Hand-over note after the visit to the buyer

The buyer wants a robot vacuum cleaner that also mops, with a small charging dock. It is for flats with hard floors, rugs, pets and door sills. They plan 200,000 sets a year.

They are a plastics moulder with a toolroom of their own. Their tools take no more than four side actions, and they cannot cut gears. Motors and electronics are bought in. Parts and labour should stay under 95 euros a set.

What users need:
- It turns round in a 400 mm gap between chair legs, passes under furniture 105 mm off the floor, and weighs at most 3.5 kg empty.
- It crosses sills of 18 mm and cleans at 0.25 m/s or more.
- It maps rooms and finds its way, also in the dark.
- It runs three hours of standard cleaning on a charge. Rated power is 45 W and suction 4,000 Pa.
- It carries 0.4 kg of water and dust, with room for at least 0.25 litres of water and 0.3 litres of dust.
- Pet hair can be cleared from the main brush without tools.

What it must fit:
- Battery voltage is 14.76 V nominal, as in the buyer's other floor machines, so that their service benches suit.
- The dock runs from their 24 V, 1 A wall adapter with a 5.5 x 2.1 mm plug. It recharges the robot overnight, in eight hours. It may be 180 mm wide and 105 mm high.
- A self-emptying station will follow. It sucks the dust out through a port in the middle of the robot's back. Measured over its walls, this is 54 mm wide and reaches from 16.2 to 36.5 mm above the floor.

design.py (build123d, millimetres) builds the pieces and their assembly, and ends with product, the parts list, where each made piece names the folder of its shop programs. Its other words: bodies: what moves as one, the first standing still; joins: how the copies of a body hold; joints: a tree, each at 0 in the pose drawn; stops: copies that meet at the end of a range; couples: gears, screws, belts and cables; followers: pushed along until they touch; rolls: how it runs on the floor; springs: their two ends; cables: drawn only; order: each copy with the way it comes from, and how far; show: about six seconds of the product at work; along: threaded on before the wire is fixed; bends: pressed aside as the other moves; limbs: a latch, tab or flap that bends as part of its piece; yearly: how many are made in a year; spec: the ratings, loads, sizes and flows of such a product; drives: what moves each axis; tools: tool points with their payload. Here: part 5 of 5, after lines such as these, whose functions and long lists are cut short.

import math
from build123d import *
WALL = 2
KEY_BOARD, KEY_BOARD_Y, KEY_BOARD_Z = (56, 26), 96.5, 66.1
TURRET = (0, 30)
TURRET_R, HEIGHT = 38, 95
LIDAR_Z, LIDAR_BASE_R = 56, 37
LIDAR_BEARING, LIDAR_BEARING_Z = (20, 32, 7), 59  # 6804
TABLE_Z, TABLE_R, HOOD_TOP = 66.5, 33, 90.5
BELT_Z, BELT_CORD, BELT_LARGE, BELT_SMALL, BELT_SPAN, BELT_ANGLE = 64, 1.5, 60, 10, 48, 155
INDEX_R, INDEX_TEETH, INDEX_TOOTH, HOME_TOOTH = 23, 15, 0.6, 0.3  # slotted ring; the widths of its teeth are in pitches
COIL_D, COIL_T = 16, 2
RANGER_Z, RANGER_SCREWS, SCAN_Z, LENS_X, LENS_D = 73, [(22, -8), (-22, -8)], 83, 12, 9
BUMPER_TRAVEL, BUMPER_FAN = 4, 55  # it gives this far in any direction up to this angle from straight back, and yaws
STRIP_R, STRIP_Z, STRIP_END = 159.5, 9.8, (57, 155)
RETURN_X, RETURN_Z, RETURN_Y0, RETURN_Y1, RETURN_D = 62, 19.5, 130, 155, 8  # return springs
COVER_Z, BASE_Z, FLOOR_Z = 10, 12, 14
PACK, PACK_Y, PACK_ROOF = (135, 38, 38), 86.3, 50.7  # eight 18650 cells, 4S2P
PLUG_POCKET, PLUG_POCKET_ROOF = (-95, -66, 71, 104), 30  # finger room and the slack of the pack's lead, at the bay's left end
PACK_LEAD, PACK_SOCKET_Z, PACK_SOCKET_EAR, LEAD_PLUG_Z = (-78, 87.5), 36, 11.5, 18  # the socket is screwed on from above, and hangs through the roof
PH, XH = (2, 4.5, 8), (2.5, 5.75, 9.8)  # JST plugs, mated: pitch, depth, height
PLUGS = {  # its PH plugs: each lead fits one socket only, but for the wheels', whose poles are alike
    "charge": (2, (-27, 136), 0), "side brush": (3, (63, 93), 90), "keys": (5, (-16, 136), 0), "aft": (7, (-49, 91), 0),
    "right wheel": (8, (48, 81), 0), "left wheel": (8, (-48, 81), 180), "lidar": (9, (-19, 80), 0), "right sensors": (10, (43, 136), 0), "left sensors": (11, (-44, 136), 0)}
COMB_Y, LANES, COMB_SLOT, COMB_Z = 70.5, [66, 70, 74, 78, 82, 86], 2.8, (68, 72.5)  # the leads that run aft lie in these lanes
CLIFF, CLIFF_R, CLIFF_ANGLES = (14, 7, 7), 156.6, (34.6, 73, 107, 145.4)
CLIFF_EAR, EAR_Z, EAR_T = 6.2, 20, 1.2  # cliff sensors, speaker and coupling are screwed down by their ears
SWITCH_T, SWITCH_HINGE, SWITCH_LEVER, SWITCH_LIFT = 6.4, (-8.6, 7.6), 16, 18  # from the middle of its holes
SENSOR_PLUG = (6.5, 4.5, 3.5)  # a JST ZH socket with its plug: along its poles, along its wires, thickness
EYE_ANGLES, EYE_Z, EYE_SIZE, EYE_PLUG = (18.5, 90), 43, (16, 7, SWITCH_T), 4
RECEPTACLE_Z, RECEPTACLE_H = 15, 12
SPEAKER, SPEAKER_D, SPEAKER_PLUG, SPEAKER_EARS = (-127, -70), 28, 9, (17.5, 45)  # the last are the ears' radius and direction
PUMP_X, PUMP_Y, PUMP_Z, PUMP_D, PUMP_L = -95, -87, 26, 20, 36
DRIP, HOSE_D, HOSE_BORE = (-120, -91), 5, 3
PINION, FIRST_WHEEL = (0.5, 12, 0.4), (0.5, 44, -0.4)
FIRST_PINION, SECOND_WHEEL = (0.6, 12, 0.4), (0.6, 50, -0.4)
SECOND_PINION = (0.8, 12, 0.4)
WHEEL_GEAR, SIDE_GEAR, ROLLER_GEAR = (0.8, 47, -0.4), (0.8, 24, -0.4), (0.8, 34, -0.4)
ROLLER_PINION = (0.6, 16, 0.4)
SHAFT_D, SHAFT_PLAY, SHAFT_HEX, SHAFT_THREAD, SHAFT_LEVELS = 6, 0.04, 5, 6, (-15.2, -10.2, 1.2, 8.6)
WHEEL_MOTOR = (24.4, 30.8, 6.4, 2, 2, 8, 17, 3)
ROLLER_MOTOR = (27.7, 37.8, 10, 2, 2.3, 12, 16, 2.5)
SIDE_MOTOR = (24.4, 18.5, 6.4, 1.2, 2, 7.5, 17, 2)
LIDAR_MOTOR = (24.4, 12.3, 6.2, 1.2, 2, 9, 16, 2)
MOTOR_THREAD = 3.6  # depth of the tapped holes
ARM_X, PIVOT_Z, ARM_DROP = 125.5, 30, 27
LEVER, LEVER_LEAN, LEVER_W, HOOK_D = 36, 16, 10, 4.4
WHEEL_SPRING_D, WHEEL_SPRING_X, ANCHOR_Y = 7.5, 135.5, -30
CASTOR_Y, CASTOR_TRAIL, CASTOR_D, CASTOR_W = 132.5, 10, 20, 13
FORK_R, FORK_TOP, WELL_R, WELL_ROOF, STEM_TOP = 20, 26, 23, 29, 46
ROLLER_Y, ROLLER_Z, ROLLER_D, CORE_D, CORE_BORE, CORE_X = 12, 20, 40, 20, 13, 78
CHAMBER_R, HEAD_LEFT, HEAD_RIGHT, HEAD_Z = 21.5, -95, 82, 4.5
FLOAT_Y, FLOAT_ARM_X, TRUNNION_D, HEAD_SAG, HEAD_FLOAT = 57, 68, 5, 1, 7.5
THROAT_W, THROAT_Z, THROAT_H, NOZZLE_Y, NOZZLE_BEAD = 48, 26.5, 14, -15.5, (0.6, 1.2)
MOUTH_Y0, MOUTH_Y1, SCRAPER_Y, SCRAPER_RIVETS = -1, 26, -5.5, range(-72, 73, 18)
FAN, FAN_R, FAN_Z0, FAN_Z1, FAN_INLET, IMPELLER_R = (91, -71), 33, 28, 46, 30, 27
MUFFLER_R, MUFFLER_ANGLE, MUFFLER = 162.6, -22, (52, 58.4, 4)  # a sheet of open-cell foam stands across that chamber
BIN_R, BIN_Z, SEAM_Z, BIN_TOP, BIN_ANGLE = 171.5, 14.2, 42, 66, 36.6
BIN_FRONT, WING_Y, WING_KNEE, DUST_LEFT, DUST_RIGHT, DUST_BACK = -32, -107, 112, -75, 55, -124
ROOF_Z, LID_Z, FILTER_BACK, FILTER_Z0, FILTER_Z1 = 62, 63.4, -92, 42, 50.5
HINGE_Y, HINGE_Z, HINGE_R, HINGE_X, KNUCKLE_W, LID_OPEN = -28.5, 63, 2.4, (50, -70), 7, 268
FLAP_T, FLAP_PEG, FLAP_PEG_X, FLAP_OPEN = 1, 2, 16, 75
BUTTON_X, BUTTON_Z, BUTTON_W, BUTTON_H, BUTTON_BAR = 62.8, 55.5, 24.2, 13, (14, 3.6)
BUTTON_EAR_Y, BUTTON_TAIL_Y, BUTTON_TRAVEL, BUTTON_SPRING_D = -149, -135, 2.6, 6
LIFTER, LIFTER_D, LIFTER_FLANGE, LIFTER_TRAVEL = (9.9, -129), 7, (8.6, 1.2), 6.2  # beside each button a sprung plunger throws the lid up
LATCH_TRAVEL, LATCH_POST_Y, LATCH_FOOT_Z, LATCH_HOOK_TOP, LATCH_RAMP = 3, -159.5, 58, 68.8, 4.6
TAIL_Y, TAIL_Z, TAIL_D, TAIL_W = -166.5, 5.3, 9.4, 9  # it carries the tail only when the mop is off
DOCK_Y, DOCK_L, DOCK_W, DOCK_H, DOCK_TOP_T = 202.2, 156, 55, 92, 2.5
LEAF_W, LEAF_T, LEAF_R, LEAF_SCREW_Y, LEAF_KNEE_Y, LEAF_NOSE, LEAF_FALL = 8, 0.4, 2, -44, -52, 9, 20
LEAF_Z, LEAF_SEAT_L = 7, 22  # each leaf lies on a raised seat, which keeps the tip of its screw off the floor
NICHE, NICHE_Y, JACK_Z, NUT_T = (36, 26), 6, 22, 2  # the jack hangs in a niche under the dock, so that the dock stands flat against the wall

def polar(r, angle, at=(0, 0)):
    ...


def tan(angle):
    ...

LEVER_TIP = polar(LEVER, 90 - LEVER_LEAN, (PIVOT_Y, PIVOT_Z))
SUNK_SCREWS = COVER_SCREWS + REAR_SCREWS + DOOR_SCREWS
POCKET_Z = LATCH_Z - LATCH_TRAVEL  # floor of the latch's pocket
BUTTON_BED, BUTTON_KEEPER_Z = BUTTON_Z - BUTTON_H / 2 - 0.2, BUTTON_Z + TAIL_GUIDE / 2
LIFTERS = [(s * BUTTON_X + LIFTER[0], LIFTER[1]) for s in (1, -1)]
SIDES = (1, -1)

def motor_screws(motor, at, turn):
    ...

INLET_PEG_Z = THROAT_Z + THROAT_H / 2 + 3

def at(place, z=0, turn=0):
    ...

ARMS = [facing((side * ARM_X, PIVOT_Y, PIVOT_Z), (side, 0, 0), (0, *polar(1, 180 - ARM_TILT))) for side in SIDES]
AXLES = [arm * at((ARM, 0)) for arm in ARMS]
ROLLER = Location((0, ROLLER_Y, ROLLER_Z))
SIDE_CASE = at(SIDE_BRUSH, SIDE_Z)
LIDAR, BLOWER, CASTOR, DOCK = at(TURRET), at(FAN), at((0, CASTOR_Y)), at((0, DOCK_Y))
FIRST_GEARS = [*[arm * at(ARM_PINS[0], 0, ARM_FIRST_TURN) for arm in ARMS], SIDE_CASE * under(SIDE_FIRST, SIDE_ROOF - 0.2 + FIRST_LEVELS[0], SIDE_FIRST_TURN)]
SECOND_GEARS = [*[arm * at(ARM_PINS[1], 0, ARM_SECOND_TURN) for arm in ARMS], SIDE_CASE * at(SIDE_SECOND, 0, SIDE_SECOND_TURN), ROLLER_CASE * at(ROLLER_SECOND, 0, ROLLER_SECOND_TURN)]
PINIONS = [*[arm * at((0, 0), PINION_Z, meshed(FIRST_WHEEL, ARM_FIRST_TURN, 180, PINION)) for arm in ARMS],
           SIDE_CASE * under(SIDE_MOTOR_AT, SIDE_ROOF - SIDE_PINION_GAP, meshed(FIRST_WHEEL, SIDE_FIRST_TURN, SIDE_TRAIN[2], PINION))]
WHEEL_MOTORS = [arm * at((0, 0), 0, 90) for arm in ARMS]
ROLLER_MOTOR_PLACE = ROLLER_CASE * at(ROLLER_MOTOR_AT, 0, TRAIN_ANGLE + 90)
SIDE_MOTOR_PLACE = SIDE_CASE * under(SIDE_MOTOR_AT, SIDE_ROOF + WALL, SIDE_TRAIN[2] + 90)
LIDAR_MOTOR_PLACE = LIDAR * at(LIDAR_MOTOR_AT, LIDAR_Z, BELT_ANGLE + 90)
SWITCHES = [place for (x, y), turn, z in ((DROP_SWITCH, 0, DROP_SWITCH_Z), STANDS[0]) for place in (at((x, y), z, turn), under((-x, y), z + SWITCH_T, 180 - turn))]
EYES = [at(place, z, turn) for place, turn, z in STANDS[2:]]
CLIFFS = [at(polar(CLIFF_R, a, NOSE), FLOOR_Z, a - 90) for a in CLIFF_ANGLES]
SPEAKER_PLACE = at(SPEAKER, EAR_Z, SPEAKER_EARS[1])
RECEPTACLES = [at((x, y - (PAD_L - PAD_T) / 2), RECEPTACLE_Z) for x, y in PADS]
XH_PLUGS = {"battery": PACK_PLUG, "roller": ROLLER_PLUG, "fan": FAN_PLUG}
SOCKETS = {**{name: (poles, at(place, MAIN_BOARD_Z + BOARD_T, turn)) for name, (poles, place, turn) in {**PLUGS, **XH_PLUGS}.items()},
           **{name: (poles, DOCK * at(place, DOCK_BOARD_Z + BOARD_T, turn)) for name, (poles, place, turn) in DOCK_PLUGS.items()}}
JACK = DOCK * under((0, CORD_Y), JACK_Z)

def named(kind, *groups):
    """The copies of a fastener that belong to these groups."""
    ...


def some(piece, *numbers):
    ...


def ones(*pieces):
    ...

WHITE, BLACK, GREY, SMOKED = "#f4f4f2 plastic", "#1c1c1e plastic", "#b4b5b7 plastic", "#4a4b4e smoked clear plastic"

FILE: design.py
MADE = {
    ("ABS", WHITE): ["Upper shell", "Top panel", "Key pad", "Turret cap", "Bumper", "Right bumper strip", "Left bumper strip", "Dock body", "Dock top", "Dock base"],
    ("ABS", "#2c2d30 plastic"): ["Chassis", "Bottom cover", "Rear cover", "Battery door", "Right wheel housing", "Left wheel housing", "Brush head", "Fan duct", "Lidar base", "Lidar turntable", "Pivot cap", "Tank coupling"],
    ("PA6-GF30", "#2c2d30 plastic"): ["Right arm", "Left arm", "Roller gear case", "Side gear plate", "Side gear cover"],
    ("ABS", BLACK): ["Lidar hood", "Roller core"],
    ("ABS", "#5c5d60 plastic"): ["Mop plate", "Roller guard", "Wheel hub"],
    ("PC", SMOKED): ["Bin tub", "Tank top", "Bin lid"],
    ("PC", BLACK): ["Port duct", "Dock band"],
    ("PC", "#3a3b3e plastic"): ["Bumper window"],
    ("PC", "clear"): ["Lamp guide"],
    ("acetal (POM)", "#eeeadc plastic"): ["Motor pinion", "Second gear", "Lidar pulley", "Roller drive end", "Roller idle end"],
    ("acetal (POM)", GREY): ["Bin latch", "Lid button", "Button keeper", "Lid lifter", "Bearing cap"],
    ("acetal (POM)", "#3a3b3e plastic"): ["Castor fork", "Side brush hub", "Tail roller", "Arm lid", "Roller gear lid"],
    ("PA6", "#d8d2bc plastic"): ["Roller pinion", "First gear", "Wheel gear", "Side gear", "Roller gear", "Castor roller"],
    ("TPE", "black rubber"): ["Tyre", "Scraper lip", "Inlet flap", "Port flap"],
    ("TPE", "#c8402c rubber"): ["Roller blade"],
    ("TPE", "#ececea rubber"): ["Bumper cushion"],
    ("silicone", "#8e9094 rubber"): ["Bellows", "Fill plug", "Pump cradle"],
    ("foam", "black foam"): ["Fan seal", "Duct seal", "Lid seal", "Filter seal", "Inlet seal", "Muffler", "Battery pad"],
    ("fabric", "#77787b fabric"): ["Mop cloth"],
    ("aluminium 5052-H32", "brushed aluminium"): ["Trim disc"],
    ("brass C260", "nickel"): ["Charging pad"],
    ("phosphor bronze", "nickel"): ["Dock contact"],
    ("cold-heading steel C10C", "zinc steel"): ["Output shaft", "Castor stem"],
    ("stainless steel 304", "stainless steel"): ["Wheel spring", "Bumper spring", "Latch spring", "Button spring", "Lid spring"],
    ("FR4", "green"): ["Main board", "Key board", "Dock board"],
}
pieces = {name: {"folder": name.lower().replace(" ", "_"), "material": material, "finish": finish} for (material, finish), names in MADE.items() for name in names}

pieces["Dock contact"]["flexible"] = True


def thread(male, d, pitch, start, end):
    return {"male": male, "d": d, "pitch": pitch, "from": start, "to": end}


def unit(name, material, finish, grams, **more):
    return {"bought": name, "material": material, "finish": finish, "grams": grams, **more}


def motor_pieces(piece, name, motor, grams):
    pitch = {2: 0.4, 2.5: 0.45, 3: 0.5}[motor[7]]
    holes = [thread(False, motor[7], pitch, [x, y, 0], [x, y, -MOTOR_THREAD]) for x, y in motor_screws(motor, (0, 0), 0)]
    return {piece: unit(name, "steel", "zinc steel", 0.65 * grams, threads=holes), f"{piece} rotor": unit(name, "steel", "steel", 0.35 * grams)}


pieces["Output shaft"]["threads"] = [thread(False, 3, 0.5, [0, 0, SHAFT_LEVELS[0]], [0, 0, SHAFT_LEVELS[0] + SHAFT_THREAD])]
FAN_NAME = "brushless DC motor 14.4 V 30 W, 22000 rpm, with driver, as a centrifugal blower of 4000 Pa"
SWITCH_NAME = "lever microswitch of the detector kind, with 3.6 mm of overtravel, 30 V 0.1 A, 0.3 N, with keyed JST ZH socket and plug"
pieces |= {
    **motor_pieces("Wheel motor", "brushed DC motor 370, 12 V 3 W, 6000 rpm, with knurled shaft and Hall encoder", WHEEL_MOTOR, 56),
    **motor_pieces("Roller motor", "brushed DC motor RS-385, 14.4 V 8 W, 11000 rpm, with knurled shaft", ROLLER_MOTOR, 76),
    **motor_pieces("Side brush motor", "brushed DC motor 320, 12 V 1.5 W, 11000 rpm, with knurled shaft", SIDE_MOTOR, 29),
    **motor_pieces("Lidar motor", "brushed DC motor RF-300, 5 V 0.3 W, 2600 rpm, with knurled shaft", LIDAR_MOTOR, 22),
    "Fan": unit(FAN_NAME, "PBT", "#e8e8e4 plastic", 105),
    "Fan impeller": unit(FAN_NAME, "PBT", BLACK, 30),
    "Fan grommet": unit("rubber anti-vibration grommet 3 x 8 x 6, with steel spacer sleeve", "rubber", "black rubber", 0.3),
    "Microswitch": unit(SWITCH_NAME, "pbt", BLACK, 1.6),
    "Microswitch lever": unit(SWITCH_NAME, "stainless steel 301", "stainless steel", 0.15),
    "Key switch": unit("tactile key PTS645, 4.3 high, 12 V 50 mA", "PA6", BLACK, 0.2),
    "Bush": unit("flanged sintered bush 6 x 10 x 10, flange 14 x 2", "sintered bronze SINT-A50, oil-soaked", "bronze", 4.3),
    "Bristle strip": unit("nylon bristle strip 150 x 12, chevron", "nylon", BLACK, 3),
    "Bristle tuft": unit("nylon bristle tuft 55 long, with flat barbed ferrule 7 x 2.6", "nylon", "#707174 plastic", 0.5, flexible=True),
    "Laser ranger": unit("triangulating laser range finder core 5 V, 8 m, 2000 samples a second, with rectifier and regulator for its coil and an optical data link", "FR4", BLACK, 32),
    "Lidar coil": unit("inductive power coil 16 x 2 on ferrite, 24 uH, 24 V, with the optical data link's diode in its bore", "ferrite", "copper", 2),
    "Light barrier": unit("slotted photointerrupter 3.3 V", "PC", BLACK, 0.3),
    "Lidar belt": unit("round NBR drive belt 1.5 mm, endless, 190 long", "rubber", "black rubber", 0.4, flexible=True),
    "Filter": unit("pleated E10 filter with nylon mesh, 123 x 55 x 8.5, in an ABS frame", "ABS", "#f0f0ea plastic", 16),
    "Tank valve": unit("self-sealing cross-slit valve for an 8 mm hole", "silicone", "#8e9094 rubber", 0.5),
    "Strainer": unit("nylon mesh strainer cap 8 mm", "nylon", WHITE, 0.2),
    "Water pump": unit("micro diaphragm water pump 12 V 1 W, 30 ml a minute, with keyed JST ZH socket and plug", "PP", "zinc steel", 32),
    "Inlet hose": unit("silicone tube 3 x 5, 14 long", "silicone", "#e6e6e2 rubber", 0.2, tube=HOSE_D),
    "Water hose": unit("silicone tube 3 x 5, 85 long", "silicone", "#e6e6e2 rubber", 1.2, tube=HOSE_D),
    **{f"Plug {poles}": unit(f"JST PH {poles}-pole keyed plug in its board socket, 2 A a contact", "PA66", "#f1ecdc plastic", 0.12 * poles) for poles, _, _ in PLUGS.values()},
    "Plug 4": unit("JST XH 4-pole keyed plug in its board socket, 3 A a contact", "PA66", "#f1ecdc plastic", 0.9),
    "Roller plug": unit("JST XH 2-pole keyed plug in its board socket, 3 A a contact", "PA66", "#f1ecdc plastic", 0.5),
    "Battery plug": unit("JST XH 5-pole keyed plug in its board socket, 3 A a contact", "PA66", "#f1ecdc plastic", 1.1),
    "Pack plug": unit("JST XH 5-pole keyed plug in a flanged panel socket, 3 A a contact", "PA66", "#f1ecdc plastic", 2),
    "Pad receptacle": unit("insulated push-on receptacle for a 4.8 x 0.5 tab, crimped, 6 A", "brass", "nickel", 0.4),
    "Battery": unit("lithium-ion pack 14.76 V 4930 mAh, 4S2P 18650, with protection board and thermistor", "lithium-ion cells", "#2668c8 plastic", 400),
    "Cliff sensor": unit("infrared cliff sensor 3.3 V, in a clear cover, with keyed JST ZH socket and plug", "PC", "#303034 plastic", 2.5),
    "Infrared sensor": unit("infrared proximity sensor with beacon receiver 3.3 V, with keyed JST ZH socket and plug", "PC", BLACK, 2),
    "Speaker": unit("mylar speaker, 28 across, 8 ohm 1 W, with two ears and keyed JST ZH socket and plug", "zinc steel", "zinc steel", 5.5),
    "Cover screw": unit("ISO 7050 countersunk tapping screw 2.9 x 9.5", "steel", "zinc steel", 0.45, threads=[thread(True, 2.9, -1.1, [0, 0, -1.3], [0, 0, -9.5])]),
    "Castor clip": unit("round wire grip ring for a castor stem of 5, wire 0.6", "spring steel", "steel", 0.03, flexible=True),
    "Washer": unit("large washer ISO 7093 M3, 3.2 x 9 x 0.8", "steel", "zinc steel", 0.35),
    **{f"{name} bearing {ring_name}": {"bought": f"BEARING {size}"} for name, size in (("Drive", 6801), ("Idle", 684), ("Lidar", 6804)) for ring_name in ("outer", "inner")},
    **{name: {"bought": size} for name, size in {
        "Screw": "TAPPING 2.9x9.5", "Small screw": "TAPPING 2.2x6.5", "Sensor screw": "TAPPING 2.2x13", "Fan screw": "TAPPING 2.9x13", "Wheel motor screw": "ISO7045 M3x5",
        "Roller motor screw": "ISO7045 M2.5x5", "Small motor screw": "ISO7045 M2x4", "Hub screw": "ISO7045 M3x6", "Gear pin": "ISO2338 2x16", "Long pin": "ISO2338 2x20",
        "Lid pin": "ISO2338 2x8", "Castor pin": "ISO2338 2x20", "Magnet": "MAGNET 8x3", "Dock jack": "JACK 5.5x2.1", "Dock foot": "FOOT 10x1.5"}.items()},
    "Jack nut": unit("panel nut M8 x 1", "brass", "nickel", 0.6, threads=[thread(False, 8, 1, [0, 0, 0], [0, 0, NUT_T])]),
}

UP, DOWN, FRONT, BACK, RIGHT, LEFT = [0, 0, 1], [0, 0, -1], [0, 1, 0], [0, -1, 0], [1, 0, 0], [-1, 0, 0]
bodies, joins, joints, couples, followers, stops, springs, drives = {"frame": ones("Chassis")}, [], [], [], [], [], [], []


def point(place, local=(0, 0, 0)):
    return [round(v, 3) for v in (place * Location(local)).position]


def joint(name, kind, on, members, place, axis, **more):
    """A body and the joint that carries it, both of that name."""
    bodies[name] = members
    joints.append({"name": name, "type": kind, "on": on, "moves": name, "at": point(place), "axis": axis, **more})


def join(kind, piece, *others):
    joins.extend([other, piece, kind] for other in others)


def gear_train(output, on, axis, first_copy, stages):
    """From the output back to the motor. Each stage: its joint, its copies, its place, its small gear, and the large gear that this meets."""
    for name, members, place, small, large in stages:
        joint(name, "hinge", on, members, place, axis)
        couples.append({"follows": name, "drive": output, "ratio": -large[1] / small[1], "between": [members[0], first_copy]})
        output, first_copy = name, members[0]


def drive(name, motor, number, rated, peak, rpm):
    drives.append({"joint": name, "by": [f"{motor}-{number}", f"{motor} {'impeller' if motor == 'Fan' else 'rotor'}-{number}"], "rated": rated, "peak": peak, "speed": 6 * rpm, "brake": False})


def switch(name, number, pressed_by):
    place = SWITCHES[number - 1]
    joint(name, "hinge", "frame", some("Microswitch lever", number), place * at(SWITCH_HINGE, SWITCH_T / 2), [0, 0, round(point(place)[2] - point(place, (0, 0, 1))[2])], range=[0, SWITCH_LIFT])
    followers.append({"joint": name, "between": [f"Microswitch lever-{number}", pressed_by], "toward": -1})


# Wheels: 59.8 to 1; a motor's 3.5 mN m (20 stalled) gives 0.15 N m (0.85) at 73% efficiency, and 80 rpm is 0.29 m/s.
for k, (side, name) in enumerate(zip(SIDES, ("right", "left")), 1):
    arm, housing = ones(f"{name.title()} arm", f"{name.title()} wheel housing")
    arm_parts = [arm, f"Arm lid-{k}", f"Wheel motor-{k}", f"Bush-{k}", *named("Gear pin", name), *named("Small screw", name), *named("Wheel motor screw", name)]
    joint(f"{name} arm", "hinge", "frame", arm_parts, ARMS[k - 1], RIGHT, range=[0, ARM_DROP], lifted=True)
    stops += [{"joint": f"{name} arm", "at": angle, "between": [arm, housing]} for angle in (0, ARM_DROP)]
    springs.append({"copy": f"Wheel spring-{k}", "from": ["frame", [side * WHEEL_SPRING_X, ANCHOR_Y - HOOK_D / 2, LEVER_TIP[1]]], "to": [f"{name} arm", [side * WHEEL_SPRING_X, LEVER_TIP[0] + HOOK_D / 2, LEVER_TIP[1]]]})
    joint(f"{name} wheel", "hinge", f"{name} arm", [f"{piece}-{k}" for piece in ("Output shaft", "Wheel gear", "Wheel hub", "Tyre", "Hub screw")], AXLES[k - 1], LEFT)
    gear_train(f"{name} wheel", f"{name} arm", LEFT, f"Wheel gear-{k}", [
        (f"{name} second gear", some("Second gear", k), SECOND_GEARS[k - 1], SECOND_PINION, WHEEL_GEAR),
        (f"{name} first gear", some("First gear", k), FIRST_GEARS[k - 1], FIRST_PINION, SECOND_WHEEL),
        (f"{name} motor", [f"Motor pinion-{k}", f"Wheel motor rotor-{k}"], PINIONS[k - 1], PINION, FIRST_WHEEL)])
    drive(f"{name} wheel", "Wheel motor", k, 0.15, 0.85, 80)
    switch(f"{name} drop switch", k, arm)
    join("press", arm, f"Bush-{k}", *named("Gear pin", name))
    join("press", f"Arm lid-{k}", *named("Gear pin", name))
    join("press", f"Output shaft-{k}", f"Wheel gear-{k}")
    join("overmould", f"Wheel hub-{k}", f"Tyre-{k}")
    join("press", f"Wheel motor rotor-{k}", f"Motor pinion-{k}")

for k in (1, 2, 3):
    join("glue", f"Output shaft-{k}", f"Hub screw-{k}")  # a locking patch on the thread, which a driver undoes

# The castor pulls out of the chassis by hand, and its roller out of the fork.
joint("castor", "hinge", "frame", ones("Castor fork", "Castor stem", "Castor clip", "Castor pin"), CASTOR * at((0, 0), WELL_ROOF), UP)
joint("castor roller", "hinge", "castor", ones("Castor roller"), at((0, CASTOR_Y - CASTOR_TRAIL), CASTOR_D / 2), LEFT)
join("press", "Castor fork-1", "Castor stem-1")
join("snap", "Castor fork-1", "Castor pin-1")
join("snap", "Castor stem-1", "Castor clip-1")

# Roller: 8.85 to 1; the motor's 8 mN m at 9000 rpm (27 at its driver's limit) gives 0.057 N m (0.19) at 81% efficiency.
joint("head", "hinge", "frame", [*ones("Brush head", "Roller guard", "Scraper lip", "Bellows", "Roller gear case", "Roller gear lid", "Roller motor", "Drive bearing outer", "Idle bearing outer", "Bearing cap"),
                                 *named("Gear pin", "roller"), *named("Small screw", "roller lid", "roller case"), *some("Roller motor screw", 1, 2)], at((0, FLOAT_Y), ROLLER_Z), LEFT,
      range=[-HEAD_SAG, HEAD_FLOAT], lifted=True, holds_by="load")  # the roller rides on the floor, short of the lower stop
stops += [{"joint": "head", "at": -HEAD_SAG, "between": ones("Brush head", "Chassis")}, {"joint": "head", "at": HEAD_FLOAT, "between": ones("Brush head", "Lidar base")}]
joint("roller", "hinge", "head", [*ones("Roller core", "Roller gear", "Roller drive end", "Roller idle end", "Drive bearing inner", "Idle bearing inner", "Roller blade"), *some("Bristle strip", 1, 2)], ROLLER, LEFT)
gear_train("roller", "head", LEFT, "Roller gear-1", [
    ("roller second gear", some("Second gear", 4), SECOND_GEARS[3], SECOND_PINION, ROLLER_GEAR),
    ("roller motor", ones("Roller pinion", "Roller motor rotor"), ROLLER_MOTOR_PLACE, ROLLER_PINION, SECOND_WHEEL)])
drive("roller", "Roller motor", 1, 0.057, 0.19, 1000)
join("press", "Roller core-1", *ones("Roller drive end", "Roller idle end"))
join("overmould", "Roller core-1", "Roller blade-1")
join("overmould", "Roller guard-1", "Scraper lip-1")
join("glue", "Roller core-1", *some("Bristle strip", 1, 2))
join("press", "Roller gear case-1", *named("Gear pin", "roller"))
join("glue", "Roller gear case-1", "Drive bearing outer-1")
join("press", "Roller gear lid-1", *named("Gear pin", "roller"))
joins += [[*ones(a, b), "press"] for a, b in (("Roller gear", "Drive bearing inner"), ("Roller idle end", "Idle bearing inner"), ("Bearing cap", "Idle bearing outer"),
                                              ("Roller pinion", "Roller motor rotor"))]
join("snap", "Brush head-1", "Roller guard-1", "Bellows-1")

# Side brush: 30.6 to 1; the motor's 1.2 mN m (7 stalled) gives 0.026 N m (0.15).
joint("side brush", "hinge", "frame", ["Output shaft-3", "Hub screw-3", *ones("Side gear", "Side brush hub"), *some("Bristle tuft", 1, 2, 3)], SIDE_CASE, UP)
gear_train("side brush", "frame", UP, "Side gear-1", [
    ("side second gear", some("Second gear", 3), SECOND_GEARS[2], SECOND_PINION, SIDE_GEAR),
    ("side first gear", some("First gear", 3), FIRST_GEARS[2], FIRST_PINION, SECOND_WHEEL),
    ("side motor", ["Motor pinion-3", "Side brush motor rotor-1"], PINIONS[2], PINION, FIRST_WHEEL)])
drive("side brush", "Side brush motor", 1, 0.026, 0.15, 300)
join("press", "Side gear plate-1", "Bush-3", *named("Long pin", "side"))
join("press", "Side gear cover-1", *named("Long pin", "side"))
join("snap", "Side brush hub-1", *some("Bristle tuft", 1, 2, 3))
joins += [["Side gear-1", "Output shaft-3", "press"], ["Motor pinion-3", "Side brush motor rotor-1", "press"]]

# Lidar: 6 to 1 by a belt that is stretched 15%.
joint("lidar", "hinge", "frame", [*ones("Lidar turntable", "Lidar hood", "Laser ranger", "Lidar bearing outer"), "Lidar coil-2", *named("Small screw", "ranger")], at(TURRET, BELT_Z), UP)
joint("lidar motor", "hinge", "frame", ones("Lidar pulley", "Lidar motor rotor"), LIDAR_MOTOR_PLACE, UP)
couples.append({"follows": "lidar motor", "drive": "lidar", "between": ones("Lidar pulley", "Lidar turntable"), "belt": "Lidar belt-1"})
drive("lidar", "Lidar motor", 1, 0.003, 0.012, 330)
join("glue", "Lidar turntable-1", "Lidar bearing outer-1", "Lidar hood-1", "Lidar coil-2")
joins += [["Lidar pulley-1", "Lidar motor rotor-1", "press"], ["Trim disc-1", "Turret cap-1", "glue"]]
join("glue", "Lidar base-1", "Lidar bearing inner-1", "Lidar coil-1", "Light barrier-1")

joint("fan", "hinge", "frame", ones("Fan impeller"), at(FAN, FAN_Z0), UP)
drive("fan", "Fan", 1, 0.009, 0.02, 22000)
join("snap", "Fan-1", *some("Fan grommet", 1, 2, 3))
join("glue", "Fan duct-1", "Fan seal-1", "Duct seal-1")

joint("bumper", "slide", "frame", [*ones("Bumper", "Bumper window", "Right bumper strip", "Left bumper strip"), *some("Bumper cushion", 1, 2), *named("Small screw", "strip")], at((0, STRIP_R), BASE_Z), BACK, range=[0, BUMPER_TRAVEL])
stops += [{"joint": "bumper", "at": 0, "between": ones("Right bumper strip", "Chassis")}, {"joint": "bumper", "at": BUMPER_TRAVEL, "between": ones("Bumper", "Upper shell")}]
springs += [{"copy": f"Bumper spring-{k}", "from": ["frame", [side * RETURN_X, RETURN_Y0, RETURN_Z]], "to": ["bumper", [side * RETURN_X, RETURN_Y1, RETURN_Z]]} for k, side in enumerate(SIDES, 1)]
switch("right bumper switch", 3, "Bumper-1")
switch("left bumper switch", 4, "Bumper-1")
join("glue", "Bumper-1", "Bumper window-1")

BIN_OUT = 300
BIN_PARTS = [*ones("Bin tub", "Tank top", "Port duct", "Inlet flap", "Inlet seal", "Port flap", "Filter", "Filter seal", "Latch spring", "Fill plug", "Tank valve", "Strainer", "Mop plate", "Mop cloth"),
             *[f"{piece}-{k}" for piece in ("Lid pin", "Button spring", "Button keeper", "Lid spring") for k in (1, 2)], *some("Magnet", 1, 2, 3, 4),
             *named("Gear pin", "tail"), *named("Screw", "latch"), *named("Small screw", "buttons"), "Washer-1"]
joint("bin", "slide", "frame", BIN_PARTS, at((0, WING_Y), SEAM_Z), BACK, range=[0, BIN_OUT], after={"bin latch": LATCH_TRAVEL}, comes_out=True, holds_by=ones("Bin latch", "Upper shell"))
joint("bin latch", "slide", "bin", ones("Bin latch"), at((0, LATCH_POST_Y), LATCH_FOOT_Z), DOWN, range=[0, LATCH_TRAVEL])
springs.append({"copy": "Latch spring-1", "from": ["bin", [0, LATCH_POST_Y, POCKET_Z]], "to": ["bin latch", [0, LATCH_POST_Y, LATCH_FOOT_Z - WALL]]})
for k, (side, name) in enumerate(zip(SIDES, ("right button", "left button")), 1):
    joint(name, "slide", "bin", some("Lid button", k), at((side * BUTTON_X, BUTTON_EAR_Y), BUTTON_Z), FRONT, range=[0, BUTTON_TRAVEL])
    springs.append({"copy": f"Button spring-{k}", "from": ["bin", [side * BUTTON_X, DUST_BACK - 0.1, BUTTON_Z]], "to": [name, [side * BUTTON_X, BUTTON_TAIL_Y, BUTTON_Z]]})
joint("bin lid", "hinge", "bin", ones("Bin lid", "Lid seal"), at((0, HINGE_Y), HINGE_Z), LEFT, range=[0, LID_OPEN], lifted=True,  # with the bin in hand it swings right over, and lies against the inlet's seal
      after={"bin latch": LATCH_TRAVEL, "bin": BIN_OUT, "right button": BUTTON_TRAVEL, "left button": BUTTON_TRAVEL}, holds_by=ones("Lid button", "Bin lid"))
for k, (name, place) in enumerate(zip(("right lifter", "left lifter"), LIFTERS), 1):  # they raise the lid's edge by 8, clear of the buttons and of the rim
    joint(name, "slide", "bin", some("Lid lifter", k), at(place, LID_Z), UP, range=[0, LIFTER_TRAVEL])
    followers.append({"joint": name, "between": [f"Lid lifter-{k}", "Bin lid-1"], "toward": 1})
    springs.append({"copy": f"Lid spring-{k}", "from": ["bin", [*place, BUTTON_BED]], "to": [name, [*place, LID_Z - LIFTER_FLANGE[1]]]})
joint("tail roller", "hinge", "bin", ones("Tail roller"), at((0, TAIL_Y), TAIL_Z), LEFT)
join("weld", "Bin tub-1", "Tank top-1")
join("glue", "Bin tub-1", "Port duct-1", "Inlet seal-1", "Magnet-1", "Magnet-2", *named("Gear pin", "tail"))
join("press", "Bin tub-1", "Inlet flap-1", "Tank valve-1")
join("press", "Tank top-1", "Fill plug-1")
join("glue", "Tank top-1", *some("Lid pin", 1, 2))
join("glue", "Mop plate-1", "Magnet-3", "Magnet-4")
join("glue", "Mop plate-1", "Mop cloth-1")  # the hemmed cloth clings by hook and loop, and peels off for washing
joins += [["Port flap-1", "Port duct-1", "press"], ["Strainer-1", "Tank valve-1", "press"], ["Lid seal-1", "Bin lid-1", "glue"], ["Filter seal-1", "Filter-1", "glue"], ["Filter seal-1", "Tank top-1", "press"], ["Magnet-3", "Magnet-1", "magnet"], ["Magnet-4", "Magnet-2", "magnet"]]

join("press", "Chassis-1", "Pump cradle-1")
join("glue", "Chassis-1", "Muffler-1", "Battery pad-1", *some("Charging pad", 1, 2))  # all three are self-adhesive
joins += [[f"Pad receptacle-{k}", f"Charging pad-{k}", "press"] for k in (1, 2)]
BOARD_PLUGS = [*ones("Plug 2", "Plug 3", "Plug 4", "Plug 5", "Plug 7", "Plug 9", "Plug 10", "Plug 11", "Roller plug", "Battery plug"), *some("Plug 8", 1, 2)]
DOCK_BOARD_PLUGS = ["Plug 2-2", "Plug 3-2"]
join("solder", "Main board-1", *BOARD_PLUGS)
join("solder", "Dock board-1", *DOCK_BOARD_PLUGS)
join("press", "Inlet hose-1", "Water pump-1", "Tank coupling-1")
join("press", "Water hose-1", "Water pump-1", "Chassis-1")
join("solder", "Key board-1", *some("Key switch", 1, 2))
joins += [["Water pump-1", "Pump cradle-1", "press"], ["Top panel-1", "Upper shell-1", "glue"], ["Dock band-1", "Dock body-1", "glue"], ["Lamp guide-1", "Dock top-1", "glue"]]
join("glue", "Dock base-1", *some("Dock foot", 1, 2, 3, 4))
DOCK_PARTS = [*ones("Dock base", "Dock body", "Dock band", "Dock top", "Lamp guide", "Dock board", "Dock jack", "Jack nut"), *some("Dock contact", 1, 2),
              *some("Dock foot", 1, 2, 3, 4), *named("Screw", "dock"), *named("Small screw", "dock", "contacts"), *DOCK_BOARD_PLUGS]
DOCK_AWAY = 300
joint("dock", "slide", "frame", DOCK_PARTS, DOCK, FRONT, range=[0, DOCK_AWAY], loose=True)


def put(names, way=None, travel=40, **more):
    return {"put": [names] if isinstance(names, str) else names, **({"from": way, "travel": travel} if way else {}), **more}


def group(name, *steps):
    return {"group": name, "steps": list(steps)}


def wheel_module(k, name, out, inward):
    return [group(f"{name} wheel", put(f"Wheel hub-{k}"), put(f"Tyre-{k}", out)),
            group(f"{name} arm", put(f"{name.title()} arm-1"), put(f"Bush-{k}", inward), put([f"Wheel motor-{k}", f"Wheel motor rotor-{k}"], inward, 50), put(named("Wheel motor screw", name), out),
                  put(f"Motor pinion-{k}", out), put(named("Gear pin", name), out), put(f"Output shaft-{k}", out), put(f"Wheel gear-{k}", out), put(f"First gear-{k}", out), put(f"Second gear-{k}", out),
                  put(f"Arm lid-{k}", out), put(named("Small screw", name), out), put(f"@{name} wheel", inward), put(f"Hub screw-{k}", inward))]


order = [
    *wheel_module(1, "right", RIGHT, LEFT), *wheel_module(2, "left", LEFT, RIGHT),
    group("castor roller", put("Castor roller-1"), put("Castor pin-1", RIGHT)),
    group("castor", put("Castor fork-1"), put("Castor stem-1", DOWN, 50), put("Castor clip-1", UP), put("@castor roller", DOWN)),
    group("roller gearbox", put("Roller gear case-1"), put(ones("Drive bearing outer", "Drive bearing inner"), LEFT), put(ones("Roller motor", "Roller motor rotor"), LEFT), put(some("Roller motor screw", 1, 2), RIGHT),
          put("Roller pinion-1", RIGHT), put(named("Gear pin", "roller"), RIGHT), put("Roller gear-1", RIGHT), put("Second gear-4", RIGHT), put("Roller gear lid-1", RIGHT), put(named("Small screw", "roller lid"), RIGHT)),
    group("head", put("Brush head-1"), put("@roller gearbox", RIGHT, 60), put(named("Small screw", "roller case"), RIGHT), put("Bellows-1", BACK)),
    group("bearing cap", put("Bearing cap-1"), put(ones("Idle bearing outer", "Idle bearing inner"), RIGHT)),
    group("roller", put("Roller core-1"), put("Roller blade-1", UP), put("Bristle strip-1", BACK), put("Bristle strip-2", FRONT), put("Roller drive end-1", RIGHT), put("Roller idle end-1", LEFT), put("@bearing cap", LEFT)),
    group("guard", put("Roller guard-1"), put("Scraper lip-1", DOWN)),
    group("side cover", put("Side gear cover-1"), put(ones("Side brush motor", "Side brush motor rotor"), UP), put(named("Small motor screw", "side"), DOWN), put("Motor pinion-3", DOWN)),
    group("side drive", put("Side gear plate-1"), put("Bush-3", DOWN), put(named("Long pin", "side"), UP), put("Output shaft-3", UP), put("Side gear-1", UP), put("Second gear-3", UP), put("First gear-3", UP),
          put("@side cover", UP), put(named("Small screw", "side cover"), DOWN)),
    group("side brush", put("Side brush hub-1"), put(some("Bristle tuft", 1, 2, 3), DOWN)),
    group("lidar head", put("Lidar turntable-1"), put("Lidar coil-2", UP), put("Laser ranger-1", UP), put(named("Small screw", "ranger"), UP), put("Lidar hood-1", UP)),
    group("lidar", put("Lidar base-1"), put(ones("Lidar motor", "Lidar motor rotor"), DOWN), put(named("Small motor screw", "lidar"), UP), put("Lidar pulley-1", UP), put(ones("Lidar coil", "Light barrier"), UP),
          put(ones("Lidar bearing outer", "Lidar bearing inner"), UP), put("@lidar head", UP), put("Lidar belt-1", in_place="wound")),
    group("duct", put("Fan duct-1"), put("Fan seal-1", DOWN), put("Duct seal-1", LEFT)),
    group("fan", put(ones("Fan", "Fan impeller")), put(some("Fan grommet", 1, 2, 3), UP), put("@duct", UP), put(named("Small screw", "duct"), UP)),
    group("pump", put("Pump cradle-1"), put("Water pump-1", BACK, 50), put("Inlet hose-1", BACK), put("Tank coupling-1", BACK)),
    group("bumper", put("Bumper-1"), put("Bumper window-1", BACK, 190)),
    group("main board", put("Main board-1"), put(BOARD_PLUGS, UP)),
    group("dock board", put("Dock board-1"), put(DOCK_BOARD_PLUGS, UP)),
    group("key board", put("Key board-1"), put(some("Key switch", 1, 2), UP)),
    group("shell", put("Upper shell-1"), put("Turret cap-1", UP), put(named("Small screw", "cap"), UP), put("Trim disc-1", UP), put("@key board", DOWN, 80), put(named("Small screw", "key board"), DOWN, 80)),
    group("port", put("Port duct-1"), put("Port flap-1", BACK, 60)),
    group("lid", put("Bin lid-1"), put("Lid seal-1", DOWN)),
    group("filter", put("Filter-1"), put("Filter seal-1", UP)),
    group("mop", put("Mop plate-1"), put(some("Magnet", 3, 4), UP), put("Mop cloth-1", DOWN)),
    group("bin", put("Bin tub-1"), put("@port", BACK, 60), put("Inlet flap-1", path=[[0, -12, 0], [0, 0, 50]]), put(ones("Inlet seal", "Tank valve"), FRONT), put("Strainer-1", path=[[0, -6, 0], [0, 0, 50]]),
          put(some("Magnet", 1, 2), DOWN), put("Tail roller-1", DOWN), put(named("Gear pin", "tail"), RIGHT), put("Tank top-1", UP),
          put(some("Lid button", 1, 2), path=[[0, 5, 0], [0, 0, 40]]), put(some("Button spring", 1, 2), UP), put(some("Lid spring", 1, 2), UP), put(some("Lid lifter", 1, 2), UP),
          put(some("Button keeper", 1, 2), UP), put(named("Small screw", "buttons"), UP), put("Latch spring-1", UP), put("Bin latch-1", UP), put("Washer-1", UP), put(named("Screw", "latch"), UP),
          put("Fill plug-1", UP), put("@filter", UP), put("@lid", UP, aside={f"Lid button-{k}": [0, BUTTON_TRAVEL, 0] for k in (1, 2)}), put("Lid pin-1", RIGHT), put("Lid pin-2", LEFT)),
    group("dock body", put("Dock body-1"), put("Dock band-1", UP, 70)),
    group("dock top", put("Dock top-1"), put("Lamp guide-1", DOWN)),
    group("dock", put("Dock base-1"), put("Dock jack-1", DOWN, 50), put("Jack nut-1", UP, 70), put(some("Dock contact", 1, 2), UP), put(named("Small screw", "contacts"), UP), put("@dock board", UP, 60), put(named("Small screw", "dock"), UP, 60), put("@dock body", UP, 100),
          put("@dock top", UP, 60), put(named("Screw", "dock"), DOWN, 100), put(some("Dock foot", 1, 2, 3, 4), DOWN)),

    put("Chassis-1"), put("@right arm", UP, 90), put("@left arm", UP, 90), put(ones("Right wheel housing", "Left wheel housing"), UP, 80), put(named("Screw", "housings"), DOWN),
    put("@castor", DOWN, 60), put(some("Charging pad", 1, 2), DOWN), put(some("Pad receptacle", 1, 2), UP, 70), put("Pack plug-1", UP, 70), put(named("Small screw", "pack socket"), UP, 70),
    put([*some("Cliff sensor", 1, 2, 3, 4), *some("Infrared sensor", 1, 2, 3), "Speaker-1"], UP, 80), put([*named("Small screw", "ears"), *named("Sensor screw", "eyes")], UP, 80),
    put("@head", UP, 90), put(some("Pivot cap", 1, 2), UP, 80), put(named("Screw", "keepers"), UP, 80), put("@side drive", UP, 80), put(named("Screw", "side drive"), UP, 80),
    put([f"{piece}-{k}" for k in (1, 2, 3, 4) for piece in ("Microswitch", "Microswitch lever")], UP), put(named("Sensor screw", "switches"), UP), put(some("Wheel spring", 1, 2), UP),
    put("Muffler-1", UP, 80), put("@fan", UP, 80), put(some("Fan screw", 1, 2, 3), UP, 60), put("@pump", UP, 80), put(named("Small screw", "coupling"), UP, 80),
    put("Water hose-1", UP, 70), put("@main board", UP), put(named("Small screw", "main board"), UP), put("@lidar", UP, 60), put(named("Small screw", "lidar"), UP),
    put(some("Bumper spring", 1, 2), UP, 80), put("@bumper", FRONT, 190), put(some("Bumper cushion", 1, 2), DOWN), put(ones("Right bumper strip", "Left bumper strip"), DOWN), put(named("Small screw", "strip"), DOWN),
    put("@bin", BACK, BIN_OUT), put("@shell", UP, 100), put(named("Screw", "shell"), DOWN, 80), put("Key pad-1", UP), put("Top panel-1", UP),
    put("Battery pad-1", DOWN, 60), put(ones("Bottom cover", "Rear cover"), DOWN), put("Battery-1", DOWN, 60), put("Battery door-1", DOWN), put(some("Cover screw", *range(1, len(SUNK_SCREWS) + 1)), DOWN),
    put("@roller", path=[[-6, 0, 0], [0, 0, -60]]), put("@guard", DOWN), put("@side brush", DOWN), put("Hub screw-3", DOWN),
    put("@mop", DOWN), put("@dock", FRONT, 90),
]


def cable(d, colour, corners, end="frame", start="frame"):
    """A lead along these corners, each rounded to three diameters; d is the thickness of a flat one."""
    corners = [Vector(c) for c in corners]
    ways = [(b - a).normalized() for a, b in zip(corners, corners[1:])]
    marks = [(corners[0], ways[0])]
    for corner, before, after in zip(corners[1:], ways, ways[1:]):
        reach = 3 * d * tan(before.get_angle(after) / 2)
        marks += [(corner - before * reach, before), (corner + after * reach, after)]
    marks.append((corners[-1], ways[-1]))
    marks = [mark for k, mark in enumerate(marks) if k in (0, len(marks) - 1) or min((mark[0] - other[0]).length for other in (marks[k - 1], marks[-1])) > 0.6]
    through = [[end if k == len(marks) - 1 else start, [round(v, 2) for v in place], [round(v, 3) for v in way]] for k, (place, way) in enumerate(marks)]
    return {"d": d, "finish": f"{colour} rubber", "through": through}


def series(socket):
    return XH if socket in XH_PLUGS else PH


def lead(socket, offset, d, colour, *corners, **bodies):
    """Rises from a plug to the harness's level; a corner of two numbers lies on that level."""
    x, y, z = point(SOCKETS[socket][1], (offset, 0, series(socket)[2]))
    level = z + 3 * d
    return cable(d, colour, [(x, y, z), (x, y, level), *[c if len(c) == 3 else (*c, level) for c in corners]], **bodies)


def pair(socket, offset, d, spread, way, ends=((), ()), **bodies):
    """Two wires from neighbouring poles. They run side by side along the way, and each goes on to its own end."""
    beside = lambda side: [(x + side * spread[0], y + side * spread[1], *z) for x, y, *z in way]
    return [lead(socket, offset - side * series(socket)[0] / 2, d, colour, *beside(-side), *end, **bodies) for side, colour, end in zip(SIDES, ("red", "black"), ends)]


def dropped(place, z):
    """The last two corners of a lead that comes straight down."""
    return tuple(place[:2]), (*place[:2], z)


def terminals(place, motor):
    return [point(place, (side * motor[0] / 3, 0, -motor[1] - 1.5)) for side in SIDES]


def to_switch(place, far, near):
    """Down between these two distances behind a switch's plug, and into it."""
    ends = [[point(place, (x, -2.9 - SENSOR_PLUG[1] - back, SWITCH_T / 2)) for back in (far, near, 0)] for x in (-0.75, 0.75)]
    return [(tuple(top[:2]), foot, end) for top, foot, end in ends]


def to_sensor(place, x, y, z):
    """Down into the plug that stands at this place on a sensor."""
    ends = [point(place, (x + pole, y, z + SENSOR_PLUG[1])) for pole in (-0.75, 0.75)]
    return [dropped(end, end[2]) for end in ends]


def lane(side, number, end_y):
    """Past the combs, and on aft."""
    return (side * LANES[number], COMB_Y + 6), (side * LANES[number], end_y)


POWER, WIRE = 1.4, 1  # AWG 22 and AWG 26
IN_X, IN_Y = (0.75, 0), (0, 0.75)
cliffs = [to_sensor(place, 0, -0.6, CLIFF[2]) for place in CLIFFS]
eyes = [to_sensor(place, -EYE_PLUG, 0, EYE_SIZE[2]) for place in EYES]
coil_z = LIDAR_BEARING_Z + LIDAR_BEARING[2] - COIL_T

# Rails, all on the main board. BATT: the pack, 12 to 16.8 V, through a 5 A fuse. VBAT: BATT through the power switch, 5 A like the fuse, since 45 W is 3.1 A, and 3.8 A from a low pack; the power key or the dock closes it, and the controller holds it.
# 5V and 3V3: a step-down converter from VBAT each, 2 A. 3V3 feeds the Linux module (mapping, Wi-Fi), the controller and the sensors.
# LOGIC: the 3V3 converter's input, from VBAT or DOCK through a diode each, so that on the dock the pack gets all of the charger's current.
# DOCK: 24 V 1 A, which the dock switches on when it finds the robot, through the two pads and plug charge to a BQ24650 that gives BATT 1.14 A and 16.8 V by itself, and watches the pack's thermistor.
# Wheel motors (1.1 A stalled) and roller motor (3.6 A stalled, limited to 2.2 A): one DRV8870 bridge each, 3.6 A, on VBAT; plugs right wheel, left wheel, roller.
# Wheel encoders and drop switches: 3V3 and inputs on the wheel plugs. A dropped wheel, a cliff or the power key stops all drives; there are no brakes.
# Side brush motor (VBAT, 0.9 A stalled, which a shunt tells), pump (VBAT), lidar motor (5V): one low-side transistor each with its diode; plugs side brush, aft, lidar.
# Fan: VBAT, 2.1 A and 2.5 A from a low pack, with its own driver; speed demand and speed signal on plug fan. A shunt in VBAT tells the whole draw: the controller slows the fan to keep within 45 W, and runs it at half speed in standard cleaning. Fixed lidar coil: 100 kHz from a fourth bridge, through a capacitor; its data and the light barrier (3V3): plug lidar.
# Cliff sensors, wall and front sensors, bumper switches: 3V3 and inputs on the two sensor plugs. Bin sensor and speaker (5V amplifier): plug aft. Keys: plug keys.
# Carpet is told by the roller's current, and low water by the pump's running time; the mains adapter is left out
cables = [
    *pair("fan", -XH[0], POWER, IN_X, [*lane(1, 0, -27), (LANES[0], -27, 21), (68, -46, 21), (FAN[0] - 14, FAN[1] + 14, FAN_Z0 - 9.4)]),
    lead("fan", XH[0], WIRE, "grey", *lane(1, 1, -25), (LANES[1], -25, 22), (70.5, -46, 22), (FAN[0] - 11, FAN[1] + 14, FAN_Z0 - 9.4)),
    *pair("roller", 0, POWER, IN_X, [(38, 66)], [((x, y + 14), (x, y + 14, z + 4), (x, y, z)) for x, y, z in terminals(ROLLER_MOTOR_PLACE, ROLLER_MOTOR)], end="head"),
    *pair("side brush", -1, WIRE, IN_Y, [(72, 92)], [dropped(tag, tag[2] + 1) for tag in terminals(SIDE_MOTOR_PLACE, SIDE_MOTOR)]),
    *[wire for offset in (-2, 2) for wire in pair("keys", offset + 1, WIRE, (0.75, 0.75), [  # with a loop, so that the shell lifts before it is unplugged
        (offset + 1 + PLUGS["keys"][1][0], 127 + offset), (36 + offset, 127 + offset), (36 + offset, 116 - offset), (offset, 116 - offset), (offset, KEY_BOARD_Y + 10, KEY_BOARD_Z + 2.1)])],
    *pair("lidar", -7, WIRE, IN_X, [(-42, 74), (-62, 62), (-62, 62, 46)], [((x - 8, y, z - 5), (x, y, z - 5), (x, y, z - 1)) for x, y, z in terminals(LIDAR_MOTOR_PLACE, LIDAR_MOTOR)]),
    *pair("lidar", -3, WIRE, IN_X, [(-36, 71), (-36, 71, 54.4), (-24, 52, 54.4), (TURRET[0] - 2, TURRET[1] + 4, 54.4), (TURRET[0] - 2, TURRET[1] + 4, coil_z)]),
    *pair("lidar", 3, WIRE, IN_X, [(-33, 73), (-33, 73, 54.4), (-27, 56, 53), (-14, 26, 52), (0, TURRET[1] - INDEX_R, 52), (0, TURRET[1] - INDEX_R, LIDAR_Z + WALL)]),
    *[cable(WIRE, colour, [(side * 6, TURRET[1], TABLE_Z + COIL_T), (side * 6, TURRET[1], RANGER_Z)], "lidar", "lidar") for side, colour in zip(SIDES, ("red", "black"))],
    *pair("aft", -5, WIRE, IN_X, [*lane(-1, 2, 10), (-97, -12, 64), (-97, -46, 60)], [[(x, y, 44), (x, y, z)] for _, (x, y, z) in to_sensor(SPEAKER_PLACE, 0, SPEAKER_PLUG, 3.2)]),
    *pair("aft", -1, WIRE, IN_X, [*lane(-1, 1, 8), (PUMP_X, -14, 60), (PUMP_X, -40, 54), (PUMP_X, -40, PUMP_Z), (PUMP_X, PUMP_Y + PUMP_L + SENSOR_PLUG[1], PUMP_Z)]),
    *pair("aft", 5, WIRE, IN_X, lane(-1, 0, 4), eyes[2]),
    *pair("right sensors", -4, WIRE, IN_Y, [(66, 126), (84, 120), (134, 84), (149, 62)], eyes[0]),
    *pair("left sensors", 9, WIRE, IN_Y, [(-18, 148)], eyes[1]),
    *pair("supply", 0, POWER, IN_X, [(-20, DOCK_Y + 19), (-20, DOCK_Y + 19, JACK_Z + 11)], [[point(JACK, (x, y, -11)) for x in (-9, -3)] for y in (-0.8, 0.8)], end="dock", start="dock"),
]
for k, colour in enumerate(("red", "red", "white", "black", "black"), -2):
    x, y = PACK_LEAD[0], PACK_LEAD[1] + k * XH[0]
    loop_x, loop_y, loop_z = PLUG_POCKET[0] + 2.5, PLUG_POCKET[3] - 3 if k >= 0 else PLUG_POCKET[2] + 3, PLUG_POCKET_ROOF - 2 - 1.6 * abs(k)
    cables += [lead("battery", k * XH[0], POWER, colour, *dropped((x, y), PACK_SOCKET_Z + EAR_T)),
               cable(POWER, colour, [(x, y, LEAD_PLUG_Z), (x, y, BASE_Z + 1.2), (loop_x, y, BASE_Z + 1.2), (loop_x, y, loop_z), (loop_x, loop_y, loop_z), (-PACK[0] / 2, loop_y, loop_z)])]  # 60 long: it is plugged with the pack outside
for k, (side, name) in enumerate(zip(SIDES, ("right", "left"))):
    x, y, z = point(WHEEL_MOTORS[k], (0, 9, -WHEEL_MOTOR[1] - 7))
    contact, tab_y, tab_z = point(RECEPTACLES[k], (0, 0, RECEPTACLE_H))
    outward = (side * IN_X[0], 0)
    cables += [
        *pair(f"{name} wheel", -6, POWER, outward, [*lane(side, 3, y), (side * LANES[3], y, z)], [[(x, y + side * pole, z)] for pole in (-0.75, 0.75)], end=f"{name} arm"),
        lead(f"{name} wheel", 0, WIRE, "grey", *lane(side, 4, y), (side * LANES[4], y, z + 3), (x, y, z + 3), end=f"{name} arm"),  # the encoder's ribbon
        *pair(f"{name} wheel", 6, WIRE, outward, [*lane(side, 5, 61), (side * 106, 58), (side * 110, 21)], to_switch(SWITCHES[k], 7, 1.5)[::side]),  # round the floating head
        *pair(f"{name} sensors", (-8, 5)[k], WIRE, IN_X, [], cliffs[1 + k]),
        *pair(f"{name} sensors", (0, 1)[k], WIRE, IN_Y, [(side * 66, 124), (side * 84, 122)], cliffs[3 * k]),
        *pair(f"{name} sensors", (4, -3)[k], WIRE, IN_Y, [(side * 60, 131)], to_switch(SWITCHES[2 + k], 3.2, 3.2)),
        lead("charge", -side, POWER, ("red", "black")[k], (-side - 20, 146), (-side - 20, 146, 49), (-side - 20, 122, 49), (contact, tab_y, 49), (contact, tab_y, tab_z)),
        lead("contacts", 1 - side, WIRE, ("red", "black")[k], (side * 14, DOCK_Y + 4), (contact, DOCK_Y - 16), (contact, DOCK_Y - 16, 1.8), (contact, DOCK_Y + LEAF_SCREW_Y + 8, 1.8), (contact, DOCK_Y + LEAF_SCREW_Y + 8, LEAF_Z), end="dock", start="dock"),
    ]

product = {
    "name": "Robot vacuum and mop with charging dock",
    "yearly": 200000,
    "pieces": pieces, "bodies": bodies, "joins": joins, "joints": joints, "stops": stops, "couples": couples, "followers": followers, "springs": springs, "drives": drives,
    "bends": [ones("Bellows", other) for other in ("Inlet seal", "Chassis", "Lidar base")],
    "limbs": [{"name": "inlet flap", "of": "Inlet flap-1", "box": [[-THROAT_W, -2 * THROAT_H, -1], [THROAT_W, -FLAP_PEG, 2]],
               "at": [0, BIN_FRONT - WALL - FLAP_T / 2, INLET_PEG_Z - FLAP_PEG], "axis": LEFT, "range": [0, FLAP_OPEN]}],  # the suction lifts it
    "rolls": {"along": FRONT, "wheels": [["right wheel", "Tyre-1"], ["left wheel", "Tyre-2"], ["castor roller", "Castor roller-1"]]},
    "cables": cables,
    "order": order,
    "tools": [{"on": "Bin tub-1", "at": [0, DUST_BACK, SEAM_Z], "payload_kg": 0.4}],  # 300 ml of water and a bin of dust
    "show": [{"move": {"lidar": 360}, "seconds": 0.5, "steady": True},
             {"move": {"roll": -DOCK_AWAY, "dock": DOCK_AWAY, "lidar": 1440}, "seconds": 1.6},
             {"move": {"roll": -90, "dock": 90, "lidar": 3240, "roller": 2880, "side brush": 1440, "fan": 7200, "inlet flap": FLAP_OPEN}, "seconds": 2.8, "steady": True},
             {"move": {"roll": 0, "dock": 0, "lidar": 3960, "inlet flap": 0}, "seconds": 1.1}],
    "spec": {
        "grams": 3090 + 350,  # robot and dock
        "size": [None, None, HEIGHT], "volts": 14.76, "watts": 45, "run_hours": 3,
        "flows": [{"of": "air", "bar": 0.04, "in": [0, MOUTH_Y0 + 2, HEAD_Z], "out": [*polar(MUFFLER_R - 7, MUFFLER_ANGLE), (FAN_Z0 + FAN_Z1) / 2], "open": {"inlet flap": FLAP_OPEN}, "bore": 10},  # to the exhaust chamber; from there through the muffler's pores
                  {"of": "water", "bar": 0.1, "in": [PUMP_X, PUMP_Y + 6, PUMP_Z + PUMP_D / 2 + 3], "out": [*DRIP, BASE_Z + 1], "bore": 1.4}]},
}
